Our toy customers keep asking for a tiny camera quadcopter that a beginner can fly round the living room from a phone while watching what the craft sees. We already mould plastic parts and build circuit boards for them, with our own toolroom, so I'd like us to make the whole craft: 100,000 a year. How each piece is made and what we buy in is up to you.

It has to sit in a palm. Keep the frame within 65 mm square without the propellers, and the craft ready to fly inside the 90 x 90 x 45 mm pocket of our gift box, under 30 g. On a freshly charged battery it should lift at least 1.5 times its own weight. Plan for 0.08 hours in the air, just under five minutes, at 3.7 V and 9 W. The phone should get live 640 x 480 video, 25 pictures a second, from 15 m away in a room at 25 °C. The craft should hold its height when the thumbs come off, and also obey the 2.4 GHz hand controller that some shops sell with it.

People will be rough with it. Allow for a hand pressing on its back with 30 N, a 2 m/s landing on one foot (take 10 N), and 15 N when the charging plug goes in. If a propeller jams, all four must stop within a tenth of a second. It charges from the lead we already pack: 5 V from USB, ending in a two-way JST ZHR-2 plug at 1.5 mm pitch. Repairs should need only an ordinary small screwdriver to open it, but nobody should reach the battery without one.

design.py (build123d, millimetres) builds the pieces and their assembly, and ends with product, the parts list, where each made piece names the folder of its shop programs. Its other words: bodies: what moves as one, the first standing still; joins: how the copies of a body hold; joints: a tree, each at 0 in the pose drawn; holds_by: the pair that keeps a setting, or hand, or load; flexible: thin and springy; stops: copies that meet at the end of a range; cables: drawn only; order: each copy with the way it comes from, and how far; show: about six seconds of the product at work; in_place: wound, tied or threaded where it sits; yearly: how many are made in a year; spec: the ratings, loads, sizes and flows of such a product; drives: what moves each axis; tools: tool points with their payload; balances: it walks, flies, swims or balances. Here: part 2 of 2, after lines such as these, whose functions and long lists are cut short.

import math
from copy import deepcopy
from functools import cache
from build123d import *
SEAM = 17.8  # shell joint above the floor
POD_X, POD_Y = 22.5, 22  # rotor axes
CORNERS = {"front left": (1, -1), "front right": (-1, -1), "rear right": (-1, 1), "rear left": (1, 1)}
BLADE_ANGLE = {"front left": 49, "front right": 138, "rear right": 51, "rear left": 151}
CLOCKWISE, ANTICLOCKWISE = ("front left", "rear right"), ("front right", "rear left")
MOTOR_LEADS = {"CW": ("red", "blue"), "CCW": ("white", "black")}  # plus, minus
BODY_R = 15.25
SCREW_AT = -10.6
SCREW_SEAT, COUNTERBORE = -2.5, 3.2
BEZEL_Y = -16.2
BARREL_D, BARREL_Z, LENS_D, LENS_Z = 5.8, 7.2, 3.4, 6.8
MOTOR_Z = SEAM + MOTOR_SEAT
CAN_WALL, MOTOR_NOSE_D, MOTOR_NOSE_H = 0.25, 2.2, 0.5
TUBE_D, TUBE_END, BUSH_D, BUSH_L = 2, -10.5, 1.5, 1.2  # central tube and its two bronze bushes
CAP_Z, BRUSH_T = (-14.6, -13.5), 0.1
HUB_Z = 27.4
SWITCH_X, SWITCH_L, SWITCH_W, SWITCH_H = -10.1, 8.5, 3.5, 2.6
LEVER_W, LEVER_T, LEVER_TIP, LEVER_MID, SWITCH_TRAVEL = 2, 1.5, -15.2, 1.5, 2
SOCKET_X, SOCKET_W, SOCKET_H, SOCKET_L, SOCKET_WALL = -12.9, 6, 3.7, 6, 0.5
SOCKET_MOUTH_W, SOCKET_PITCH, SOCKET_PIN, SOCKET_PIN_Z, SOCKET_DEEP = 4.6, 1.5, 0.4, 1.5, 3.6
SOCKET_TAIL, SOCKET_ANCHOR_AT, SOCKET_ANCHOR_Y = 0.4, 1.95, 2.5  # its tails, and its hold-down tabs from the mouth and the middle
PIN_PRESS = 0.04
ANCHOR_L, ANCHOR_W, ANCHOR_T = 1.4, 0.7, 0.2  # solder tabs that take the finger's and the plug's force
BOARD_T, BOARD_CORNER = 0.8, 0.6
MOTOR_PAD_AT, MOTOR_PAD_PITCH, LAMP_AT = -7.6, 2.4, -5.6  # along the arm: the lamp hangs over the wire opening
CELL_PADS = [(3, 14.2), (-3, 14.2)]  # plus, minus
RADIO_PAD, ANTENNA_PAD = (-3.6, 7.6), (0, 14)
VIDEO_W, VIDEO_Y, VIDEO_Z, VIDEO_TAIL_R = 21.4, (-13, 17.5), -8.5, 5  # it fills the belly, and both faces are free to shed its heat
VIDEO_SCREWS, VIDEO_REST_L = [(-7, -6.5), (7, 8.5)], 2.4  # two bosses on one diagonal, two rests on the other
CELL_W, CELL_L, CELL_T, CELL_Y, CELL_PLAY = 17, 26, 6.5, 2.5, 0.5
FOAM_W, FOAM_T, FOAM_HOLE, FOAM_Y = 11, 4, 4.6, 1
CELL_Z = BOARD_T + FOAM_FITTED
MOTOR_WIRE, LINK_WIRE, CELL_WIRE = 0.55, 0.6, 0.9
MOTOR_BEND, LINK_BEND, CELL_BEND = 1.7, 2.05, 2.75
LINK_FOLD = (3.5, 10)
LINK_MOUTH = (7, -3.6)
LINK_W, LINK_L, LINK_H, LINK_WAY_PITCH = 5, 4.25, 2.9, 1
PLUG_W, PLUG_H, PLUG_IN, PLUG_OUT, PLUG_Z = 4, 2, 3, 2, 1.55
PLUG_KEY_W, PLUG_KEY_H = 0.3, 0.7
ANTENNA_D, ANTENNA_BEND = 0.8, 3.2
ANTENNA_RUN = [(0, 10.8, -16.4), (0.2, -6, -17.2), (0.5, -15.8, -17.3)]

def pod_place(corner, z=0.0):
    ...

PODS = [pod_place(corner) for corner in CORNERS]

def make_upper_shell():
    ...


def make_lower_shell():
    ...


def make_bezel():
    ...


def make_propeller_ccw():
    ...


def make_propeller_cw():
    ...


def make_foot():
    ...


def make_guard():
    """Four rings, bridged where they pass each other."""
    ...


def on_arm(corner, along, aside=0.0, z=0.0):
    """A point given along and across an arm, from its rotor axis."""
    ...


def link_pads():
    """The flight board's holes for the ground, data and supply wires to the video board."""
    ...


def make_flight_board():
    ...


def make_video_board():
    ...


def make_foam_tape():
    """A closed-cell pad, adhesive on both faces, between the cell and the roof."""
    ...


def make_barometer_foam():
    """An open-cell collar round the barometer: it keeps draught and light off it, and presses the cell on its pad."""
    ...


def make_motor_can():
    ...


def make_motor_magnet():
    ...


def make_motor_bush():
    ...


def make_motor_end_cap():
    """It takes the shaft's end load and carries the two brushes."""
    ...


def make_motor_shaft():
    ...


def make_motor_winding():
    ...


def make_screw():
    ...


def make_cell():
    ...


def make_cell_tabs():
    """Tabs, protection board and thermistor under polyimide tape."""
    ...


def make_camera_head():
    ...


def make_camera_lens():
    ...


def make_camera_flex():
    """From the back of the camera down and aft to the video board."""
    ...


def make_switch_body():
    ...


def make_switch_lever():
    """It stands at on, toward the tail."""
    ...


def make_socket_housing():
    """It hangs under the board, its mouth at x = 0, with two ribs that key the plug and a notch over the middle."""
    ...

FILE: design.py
def make_socket_pin():
    h = SOCKET_PIN / 2
    with BuildPart() as pin:
        with BuildSketch(Plane.XZ):
            Polygon((1, -SOCKET_PIN_Z - h), (SOCKET_L + SOCKET_PIN, -SOCKET_PIN_Z - h), (SOCKET_L + SOCKET_PIN, -h), (SOCKET_L + SOCKET_PIN + SOCKET_TAIL, -h),
                    (SOCKET_L + SOCKET_PIN + SOCKET_TAIL, 0), (SOCKET_L, 0), (SOCKET_L, h - SOCKET_PIN_Z), (1, h - SOCKET_PIN_Z), align=None)
        extrude(amount=h, both=True)
    return pin.part


def make_socket_anchor():
    """An angle in the housing's side, with its foot on the board."""
    foot = SOCKET_W / 2 - SOCKET_ANCHOR_Y
    with BuildPart() as anchor:
        with BuildSketch(Plane.YZ):
            Polygon((0, 0), (0, -SOCKET_H / 2), (ANCHOR_T, -SOCKET_H / 2), (ANCHOR_T, -ANCHOR_T), (foot, -ANCHOR_T), (foot, 0), align=None)
        extrude(amount=ANCHOR_L / 2, both=True)
    return anchor.part


def plug_section(grip=0.0):
    """Two keys, low on its sides, let the link's plug in one way up only."""
    with BuildSketch(Plane.XZ) as section:
        with Locations((0, PLUG_Z)):
            Rectangle(PLUG_W - grip, PLUG_H)
        with Locations((0, PLUG_Z - (PLUG_H - PLUG_KEY_H) / 2)):
            Rectangle(PLUG_W + 2 * PLUG_KEY_W, PLUG_KEY_H)
    return section.sketch


def make_link_socket():
    """It lies on the video board, its mouth at y = 0 toward the tail."""
    with BuildPart() as socket:
        Box(LINK_W, LINK_L, LINK_H, align=(Align.CENTER, Align.MAX, Align.MIN))
        extrude(plug_section(PIN_PRESS), amount=PLUG_IN, dir=(0, -1, 0), mode=Mode.SUBTRACT)
    return socket.part


def make_link_plug():
    with BuildPart() as plug:
        extrude(Pos(0, PLUG_OUT, 0) * plug_section(), amount=PLUG_OUT + PLUG_IN, dir=(0, -1, 0))
        with Locations((0, PLUG_OUT, PLUG_Z)):
            Box(LINK_W, 1, PLUG_H, align=(Align.CENTER, Align.MAX, Align.CENTER))
    return plug.part


def make_antenna():
    start, turn = (*ANTENNA_PAD, VIDEO_Z + BOARD_T), (*ANTENNA_PAD, ANTENNA_RUN[0][2] + ANTENNA_BEND)
    with BuildPart() as antenna:
        with BuildLine():
            Line(start, turn)
            TangentArc(turn, ANTENNA_RUN[0], tangent=(0, 0, -1))
            Spline(*ANTENNA_RUN, tangents=((0, -1, 0), (0.05, -1, 0)))
        with BuildSketch(Plane(start)):
            Circle(ANTENNA_D / 2)
        sweep()
    return antenna.part


# ---------------------------------------------------------------- Wiring

UP, DOWN, AFT, FORWARD = (0, 0, 1), (0, 0, -1), (0, 1, 0), (0, -1, 0)


def wire(d, colour, *way):
    return {"d": d, "finish": f"{colour} plastic", "through": [["frame", list(point), list(heading)] for point, heading in way]}


def motor_lead(corner, side, colour):
    """Out of the end cap, through the foot's slot and up the wire way, beside the lamp, to its pad outboard of the screw boss."""
    inward, z, r = tuple(Vector(on_arm(corner, -1)) - Vector(on_arm(corner, 0))), MOTOR_Z + CAP_Z[0], MOTOR_BEND
    way = [(0.8, 0.75, z, DOWN), (0.8 - r, 0.75, z - r, inward), (-2.6, 0.8, z - r, inward), (-2.6 - r, 0.95, z, UP),
           ((MOTOR_PAD_AT - 2.6 - r) / 2, 1.05, SEAM - 2.7, tuple(Vector(inward) + Vector(UP))), (MOTOR_PAD_AT, MOTOR_PAD_PITCH / 2, SEAM, UP)]
    return wire(MOTOR_WIRE, colour, *[(on_arm(corner, along, side * aside, height), heading) for along, aside, height, heading in way])


def cell_lead(pad, colour):
    """Round the flight board's tail to its underside, which lies open while the top is on its back."""
    (x, y), r, z, low = pad, CELL_BEND, SEAM + CELL_Z + CELL_T / 2, SEAM - 2.5
    return wire(CELL_WIRE, colour, ((x, CELL_Y + CELL_L / 2, z), AFT), ((x, y + r, z), AFT), ((x, y + 2 * r, z - r), DOWN), ((x, y + 2 * r, low), DOWN),
                ((x, y + r, low - r), FORWARD), ((x, y, low), UP), ((x, y, SEAM), UP))


def link_wire(k, colour):
    """Folded once between the boards, and long enough to be plugged in while the shells stand open."""
    (x0, y0), aside, r, low = link_pads()[k], (k - 1) * LINK_WAY_PITCH, LINK_BEND, SEAM + VIDEO_Z + BOARD_T + PLUG_Z
    x, y = LINK_FOLD[0] + aside, LINK_FOLD[1]
    return wire(LINK_WIRE, colour, ((x0, y0, SEAM), DOWN), ((x0, y0 + r, low + 2 * r), AFT), ((x, y, low + 2 * r), AFT), ((x, y + r, low + r), DOWN), ((x, y, low), FORWARD),
                ((LINK_MOUTH[0] + aside, LINK_MOUTH[1] + PLUG_OUT, low), FORWARD))


def radio_antenna():
    """A quarter wave of wire, laid aft under the board and up the inside of the tail."""
    (x, y), r = RADIO_PAD, LINK_BEND
    return wire(LINK_WIRE, "white", ((x, y, SEAM), DOWN), ((x - 0.4, y + r, SEAM - r), (-0.4, 1, 0)), ((x - 2.6, y + 9, SEAM - r), AFT), ((x - 2.6, y + 11.5, SEAM + 0.5), UP),
                ((x - 1.2, y + 9.9, SEAM + 8.5), (0.5, -0.5, 0.7)), ((x + 4.5, y + 7, SEAM + 11.5), (1, -0.2, 0.1)))


def rotor_place(corner, z):
    x, y = CORNERS[corner]
    return Location((x * POD_X, y * POD_Y, z), (0, 0, BLADE_ANGLE[corner]))


if __name__ == "__main__":
    joint, nose = Pos(0, 0, SEAM), Location((0, BEZEL_Y, SEAM), (90, 0, 0))
    cw_motors, ccw_motors = [pod_place(c, MOTOR_Z) for c in CLOCKWISE], [pod_place(c, MOTOR_Z) for c in ANTICLOCKWISE]
    cw_rotors, ccw_rotors = [rotor_place(c, MOTOR_Z) for c in CLOCKWISE], [rotor_place(c, MOTOR_Z) for c in ANTICLOCKWISE]
    bushes = [Pos(0, 0, z) for z in (MOTOR_NOSE_H - BUSH_L, TUBE_END)]
    switch, socket, cell = joint * Pos(SWITCH_X, 0, BOARD_T), joint * Pos(SOCKET_X, 0, 0), joint * Pos(0, CELL_Y, CELL_Z)
    link = joint * Pos(*LINK_MOUTH, VIDEO_Z + BOARD_T)
    foot, screw, pin, anchor = make_foot(), make_screw(), make_socket_pin(), make_socket_anchor()
    can, magnet, bush, cap, shaft, winding = make_motor_can(), make_motor_magnet(), make_motor_bush(), make_motor_end_cap(), make_motor_shaft(), make_motor_winding()
    clockwise, anticlockwise = make_propeller_cw(), make_propeller_ccw()
    assembly = Compound(children=[
        joint * make_upper_shell(),  # Upper shell-1
        joint * make_lower_shell(),  # Lower shell-1
        nose * make_bezel(),  # Bezel-1
        *[pod * foot for pod in PODS],  # Foot
        *[rotor_place(c, HUB_Z) * clockwise for c in CLOCKWISE],  # Propeller CW
        *[rotor_place(c, HUB_Z) * anticlockwise for c in ANTICLOCKWISE],  # Propeller CCW
        joint * make_guard(),  # Guard-1
        *[place * can for place in cw_motors],  # Motor can CW
        *[place * magnet for place in cw_motors],  # Motor magnet CW
        *[place * seat * bush for place in cw_motors for seat in bushes],  # Motor bush CW
        *[place * cap for place in cw_motors],  # Motor end cap CW
        *[place * shaft for place in cw_rotors],  # Motor shaft CW
        *[place * winding for place in cw_rotors],  # Motor winding CW
        *[place * can for place in ccw_motors],  # Motor can CCW
        *[place * magnet for place in ccw_motors],  # Motor magnet CCW
        *[place * seat * bush for place in ccw_motors for seat in bushes],  # Motor bush CCW
        *[place * cap for place in ccw_motors],  # Motor end cap CCW
        *[place * shaft for place in ccw_rotors],  # Motor shaft CCW
        *[place * winding for place in ccw_rotors],  # Motor winding CCW
        *[joint * pod * Location((SCREW_AT, 0, SCREW_SEAT), (180, 0, 0)) * screw for pod in PODS],  # Screw
        *[joint * Pos(x, y, VIDEO_Z + BOARD_T) * screw for x, y in VIDEO_SCREWS],  # Screw
        joint * make_flight_board(),  # Flight board-1
        switch * make_switch_body(),  # Switch body-1
        switch * make_switch_lever(),  # Switch lever-1
        socket * make_socket_housing(),  # Charge socket-1
        *[socket * Pos(0, way * SOCKET_PITCH / 2, 0) * pin for way in (1, -1)],  # Charge socket pin
        *[socket * Location((SOCKET_ANCHOR_AT, way * SOCKET_ANCHOR_Y, 0), (0, 0, 90 - way * 90)) * anchor for way in (1, -1)],  # Charge socket anchor
        joint * Pos(0, FOAM_Y, BOARD_T) * make_barometer_foam(),  # Barometer foam-1
        cell * make_cell(),  # Cell-1
        cell * make_cell_tabs(),  # Cell tabs-1
        joint * Pos(0, 0, CELL_Z + CELL_T) * make_foam_tape(),  # Foam tape-1
        joint * Pos(0, 0, VIDEO_Z) * make_video_board(),  # Video board-1
        link * make_link_socket(),  # Link socket-1
        link * make_link_plug(),  # Link plug-1
        nose * make_camera_head(),  # Camera head-1
        nose * make_camera_lens(),  # Camera lens-1
        joint * make_camera_flex(),  # Camera flex-1
        joint * make_antenna(),  # Antenna-1
    ])

# Two part numbers, with opposite brush timing: each turns its own way, seen on the shaft, with plus on its first lead.
MOTORS = {hand: f"coreless motor 6 x 15, shaft 0.8, 3.7 V, 19000 rpm per volt, 0.9 ohm, 1 A, {way}, {plus} and {minus} leads"
          for (hand, (plus, minus)), way in zip(MOTOR_LEADS.items(), ("clockwise", "anticlockwise"))}
MOTOR_PARTS = {"can": ("steel, nickel plated", "nickel", 0.65), "magnet": ("neodymium magnet", "steel", 0.7), "bush": ("sintered bronze", "bronze", 0.01),
               "end cap": ("nylon with brushes", "white plastic", 0.05), "shaft": ("stainless steel", "steel", 0.09), "winding": ("copper", "copper", 0.2)}
CELL = "lithium polymer pouch cell 651725, 3.7 V, 200 mAh, 25C, with two 27 mm leads and a protection board that cuts off at 4.25 V, 2.8 V, 8 A and, by its thermistor, 60 C"
CAMERA = "camera module OV2640 with JPEG encoder, run at 0.3 megapixel (640 x 480, 25 frames a second), 2.8 V, 8 x 8, with 24-way flex"
SWITCH = "slide switch SPDT, surface mount, 8.5 x 3.5, 2 mm travel, right angle, 0.3 A"
SOCKET = "wire-to-board socket JST ZH S2B-ZR-SM4A-TF, 2 pins, 1.5 mm pitch, right angle, surface mount, 1 A"
BLACK = "#23252b plastic"
NUMBERED = list(enumerate(CORNERS, 1))
HAND = {c: hand for hand, corners in (("CW", CLOCKWISE), ("CCW", ANTICLOCKWISE)) for c in corners}
NUMBER = {c: n for corners in (CLOCKWISE, ANTICLOCKWISE) for n, c in enumerate(corners, 1)}
PROPELLERS = {c: f"Propeller {HAND[c]}-{NUMBER[c]}" for c in CORNERS}


def motor(part, corner):
    return f"Motor {part} {HAND[corner]}-{NUMBER[corner]}"


def motor_parts(corner):
    return [*(motor(part, corner) for part in MOTOR_PARTS if part != "bush"), *(f"Motor bush {HAND[corner]}-{2 * NUMBER[corner] - k}" for k in (1, 0))]


def spin(clockwise_turns, anticlockwise_turns):
    return {f"{c} rotor": 360 * (clockwise_turns if c in CLOCKWISE else anticlockwise_turns) for c in CORNERS}


product = {
    "name": "Mini Wi-Fi camera quadcopter",
    "yearly": 100000,
    "pieces": {
        "Upper shell": {"folder": "upper_shell", "material": "ABS", "finish": BLACK},
        "Lower shell": {"folder": "lower_shell", "material": "ABS", "finish": BLACK},
        "Bezel": {"folder": "bezel", "material": "ABS", "finish": "#62646e paint"},
        "Foot": {"folder": "foot", "material": "TPE", "finish": "#4f7df0 plastic"},
        "Propeller CW": {"folder": "propeller_cw", "material": "PA6", "finish": "#353945 plastic"},
        "Propeller CCW": {"folder": "propeller_ccw", "material": "PA6", "finish": "#353945 plastic"},
        "Guard": {"folder": "guard", "material": "ABS", "finish": BLACK},
        "Flight board": {"folder": "flight_board", "material": "FR4", "finish": "green plastic"},
        "Video board": {"folder": "video_board", "material": "FR4", "finish": "blue plastic"},
        "Foam tape": {"folder": "foam_tape", "material": "foam", "finish": "white foam"},
        "Barometer foam": {"folder": "barometer_foam", "material": "foam", "finish": "dark grey foam"},
        **{f"Motor {part} {hand}": {"bought": name, "material": material, "finish": finish, "grams": grams}
           for hand, name in MOTORS.items() for part, (material, finish, grams) in MOTOR_PARTS.items()},
        "Screw": {"bought": "TAPPING 1.4x5", "finish": "nickel"},
        "Switch body": {"bought": SWITCH, "material": "zinc steel", "finish": "blackened steel", "grams": 0.15},
        "Switch lever": {"bought": SWITCH, "material": "nylon", "finish": "#b98a55 plastic", "grams": 0.02},
        "Charge socket": {"bought": SOCKET, "material": "nylon", "finish": "#f1ebdc plastic", "grams": 0.07},
        "Charge socket pin": {"bought": SOCKET, "material": "tinned brass", "finish": "tin", "grams": 0.01},
        "Charge socket anchor": {"bought": SOCKET, "material": "tinned brass", "finish": "tin", "grams": 0.006},
        "Link socket": {"bought": "wire-to-board socket JST SH SM03B-SRSS-TB, 3 pins, 1 mm pitch, right angle, surface mount, 1 A", "material": "tinned brass contacts in nylon", "finish": "#f1ebdc plastic", "grams": 0.06},
        "Link plug": {"bought": "plug JST SH SHR-03V-S, 3 ways, 1 mm pitch, 1 A, crimped on its leads", "material": "nylon", "finish": "white plastic", "grams": 0.03},
        "Cell": {"bought": CELL, "material": "foil pouch, lithium polymer", "finish": "silver foil", "grams": 5},
        "Cell tabs": {"bought": CELL, "material": "circuit board under polyimide tape", "finish": "yellow tape", "grams": 0.3},
        "Camera head": {"bought": CAMERA, "material": "plastic", "finish": "black plastic", "grams": 0.25},
        "Camera lens": {"bought": CAMERA, "material": "glass", "finish": "#f0507a plastic", "grams": 0.01},
        "Camera flex": {"bought": CAMERA, "material": "polyimide and copper", "finish": "#c8791e plastic", "grams": 0.04, "flexible": True},
        "Antenna": {"bought": "Wi-Fi wire antenna, 2.4 GHz, 0.8 mm", "material": "copper wire, silver plated", "finish": "silver", "grams": 0.08, "flexible": True},
    },
    "bodies": {
        "frame": ["Upper shell-1", "Lower shell-1"],
        **{f"{c} propeller": [motor("shaft", c), motor("winding", c), PROPELLERS[c]] for c in CORNERS},
        "lever": ["Switch lever-1"],
    },
    "joins": [
        ["Lower shell-1", "Upper shell-1", "snap"],
        *[["Guard-1", shell, "snap"] for shell in ("Upper shell-1", "Lower shell-1")],
        *[[motor("can", c), "Upper shell-1", "press"] for c in CORNERS],
        *[[PROPELLERS[c], motor("shaft", c), "press"] for c in CORNERS],
        *[[f"Foot-{n}", "Lower shell-1", "snap"] for n, c in NUMBERED],
        ["Flight board-1", "Upper shell-1", "press"],
        ["Switch body-1", "Flight board-1", "solder"],
        *[[f"Charge socket {part}-{n}", "Flight board-1", "solder"] for part in ("pin", "anchor") for n in (1, 2)],
        *[[f"Charge socket pin-{n}", "Charge socket-1", "press"] for n in (1, 2)],
        ["Barometer foam-1", "Flight board-1", "glue"],
        ["Foam tape-1", "Upper shell-1", "glue"],
        ["Cell-1", "Foam tape-1", "glue"],
        ["Cell tabs-1", "Cell-1", "glue"],  # the cell's maker welds the tabs to this board and tapes it on
        ["Link socket-1", "Video board-1", "solder"],
        ["Link plug-1", "Link socket-1", "press"],
        ["Camera head-1", "Bezel-1", "glue"],
        ["Camera flex-1", "Video board-1", "solder"],
        ["Antenna-1", "Video board-1", "solder"],
    ],
    "joints": [
        *[{"name": f"{c} rotor", "type": "hinge", "on": "frame", "moves": f"{c} propeller", "at": on_arm(c, 0, 0, MOTOR_Z), "axis": DOWN if c in CLOCKWISE else UP} for c in CORNERS],
        {"name": "power switch", "type": "slide", "on": "frame", "moves": "lever", "at": [SWITCH_X, 0, SEAM + BOARD_T + LEVER_MID], "axis": AFT, "range": [-SWITCH_TRAVEL, 0],
         "holds_by": ["Switch body-1", "Switch lever-1"]},
    ],
    "stops": [{"joint": "power switch", "at": at, "between": ["Switch lever-1", "Switch body-1"]} for at in (-SWITCH_TRAVEL, 0)],
    # Direct drive, 0.5 mN m an ampere, 2 mN m stalled. The blades have a thrust coefficient of 0.10, and body and arms take 7 % of their lift: it hovers at 34500 rpm and 0.67 A.
    # At 3.4 V under load (45000 rpm, 1.13 A) the four lift 1.7 times the weight, at 3.0 V (41000 rpm, the rated 0.94 A) 1.4 times, and at the cut-off 1.3 times.
    "drives": [{"joint": f"{c} rotor", "by": [motor("can", c), motor("shaft", c)], "rated": 0.00047, "peak": 0.002, "speed": 294000} for c in CORNERS],
    "tools": [{"on": "Camera head-1", "at": [0, BEZEL_Y - LENS_Z, SEAM], "payload_kg": 0}],
    "balances": True,
    # Rails
    #   CHARGE  5 V, 0.2 A from a USB lead (bought complete, left out) at the socket J2 to the charger U6, which fills the cell to 4.2 V in an hour and blocks it from the socket.
    #   VBAT    3.7 V from the cell (25C: 5 A), by its two leads to J1. The cell's protection board is its fuse.
    #   VSW     3.7 V, 4.9 A at full throttle, from VBAT through Q5, which the slide switch turns on: off cuts the motors and both boards.
    #   +2V8    from U5, 30 mA: controller, motion sensor, barometer and receiver. The four lamps hang between VSW and the controller.
    #   Video board: VSW, 0.2 A (0.3 A while it sends), by the red and black link wires and their plug. Its converter U2 gives the camera and the Wi-Fi processor
    #           (rated from 2.3 V) 2.8 V, and still 2.7 V at the cell's cut-off; U3 gives the camera's core 1.2 V. Above 75 C at its thermistor the processor lowers the frame rate.
    # Motors (1 A each): plus lead to VSW, minus lead to its MOSFET Q1 to Q4 (5.7 A), each with a flyback diode and a 20 milliohm shunt that the controller reads.
    #   It holds each motor to a mean of 1.15 A (5 A from the cell in all), and cuts all four 20 ms after a blocked one (4 A, 7.2 A in all) passes 2 A. No brakes or encoders.
    # Sensors: motion sensor and barometer on the flight board's I2C bus; the camera by its flex; phone commands by the yellow link wire.
    "cables": [
        *[motor_lead(c, side, colour) for c in CORNERS for side, colour in zip((1, -1), MOTOR_LEADS[HAND[c]])],
        *[cell_lead(pad, colour) for pad, colour in zip(CELL_PADS, ("red", "black"))],
        *[link_wire(k, colour) for k, colour in enumerate(("black", "yellow", "red"))],
        radio_antenna(),
    ],
    "order": [
        {"put": ["Lower shell-1"]},
        {"put": [f"Foot-{n}" for n, c in NUMBERED], "from": UP, "travel": 25},
        {"group": "camera", "steps": [
            {"put": ["Video board-1"]},
            {"put": ["Link socket-1"], "from": UP, "travel": 10},
            {"put": ["Camera head-1", "Camera lens-1", "Camera flex-1"], "from": UP, "travel": 15},
            {"put": ["Bezel-1"], "from": FORWARD, "travel": 15},
        ]},
        {"put": ["@camera"], "from": UP, "travel": 25},
        {"put": ["Screw-5", "Screw-6"], "from": UP, "travel": 20},
        {"put": ["Antenna-1"], "in_place": "threaded"},
        # The link wires and the receiver's antenna are soldered to this board on the bench.
        {"group": "flight board", "steps": [
            {"put": ["Flight board-1"]},
            {"put": ["Switch body-1", "Switch lever-1"], "from": UP, "travel": 10},
            {"put": ["Charge socket-1", "Charge socket pin-1", "Charge socket pin-2", "Charge socket anchor-1", "Charge socket anchor-2"], "from": DOWN, "travel": 10},
            {"put": ["Barometer foam-1"], "from": UP, "travel": 10},
        ]},
        # The top is built on its back, and the flight board is pressed on its bosses. The motor leads are soldered to the board's open face,
        # and last, with the switch off, the cell's leads, each stripped only when its turn comes.
        {"group": "top", "steps": [
            {"put": ["Upper shell-1"]},
            *[{"put": motor_parts(c), "from": DOWN, "travel": 25} for c in CORNERS],
            {"put": ["Foam tape-1"], "from": DOWN, "travel": 20},
            {"put": ["Cell-1", "Cell tabs-1"], "from": DOWN, "travel": 20},
            {"put": ["@flight board"], "from": DOWN, "travel": 20},
        ]},
        {"put": ["Link plug-1"], "path": [[0, PLUG_IN + 0.3, 0], [0, 0, 20]]},
        {"put": ["@top"], "from": UP, "travel": 25},
        {"put": [f"Screw-{n}" for n, c in NUMBERED], "from": DOWN, "travel": 20},
        {"put": list(PROPELLERS.values()), "from": UP, "travel": 12},
        {"put": ["Guard-1"], "from": UP, "travel": 25},  # the blades lie across the arms
    ],
    "show": [
        {"move": {"power switch": -SWITCH_TRAVEL}, "seconds": 0.4},
        {"move": {"power switch": 0}, "seconds": 0.4},
        {"light": True, "seconds": 0.4},
        {"move": spin(1, 1), "seconds": 1, "steady": True},
        {"move": spin(5, 5), "seconds": 1.4, "steady": True},
        {"move": spin(9, 7), "seconds": 1, "steady": True},
        {"move": spin(11, 11), "seconds": 1, "steady": True},
        {"move": spin(12, 12), "seconds": 0.9},
    ],
    "spec": {"grams": 27, "volts": 3.7, "watts": 9, "run_hours": 0.08,
             # A hand on its back, a landing at 2 m/s on one foot, and the charging plug going in
             "loads": [{"on": "Upper shell-1", "newtons": 30, "way": DOWN, "at": [0, 0, SEAM + BODY_R]},
                       {"on": "Foot-1", "newtons": 10, "way": UP, "at": on_arm("front left", 0)},
                       {"on": "Charge socket-1", "newtons": 15, "way": [1, 0, 0], "at": [SOCKET_X, 0, SEAM - SOCKET_PIN_Z]}]},
}
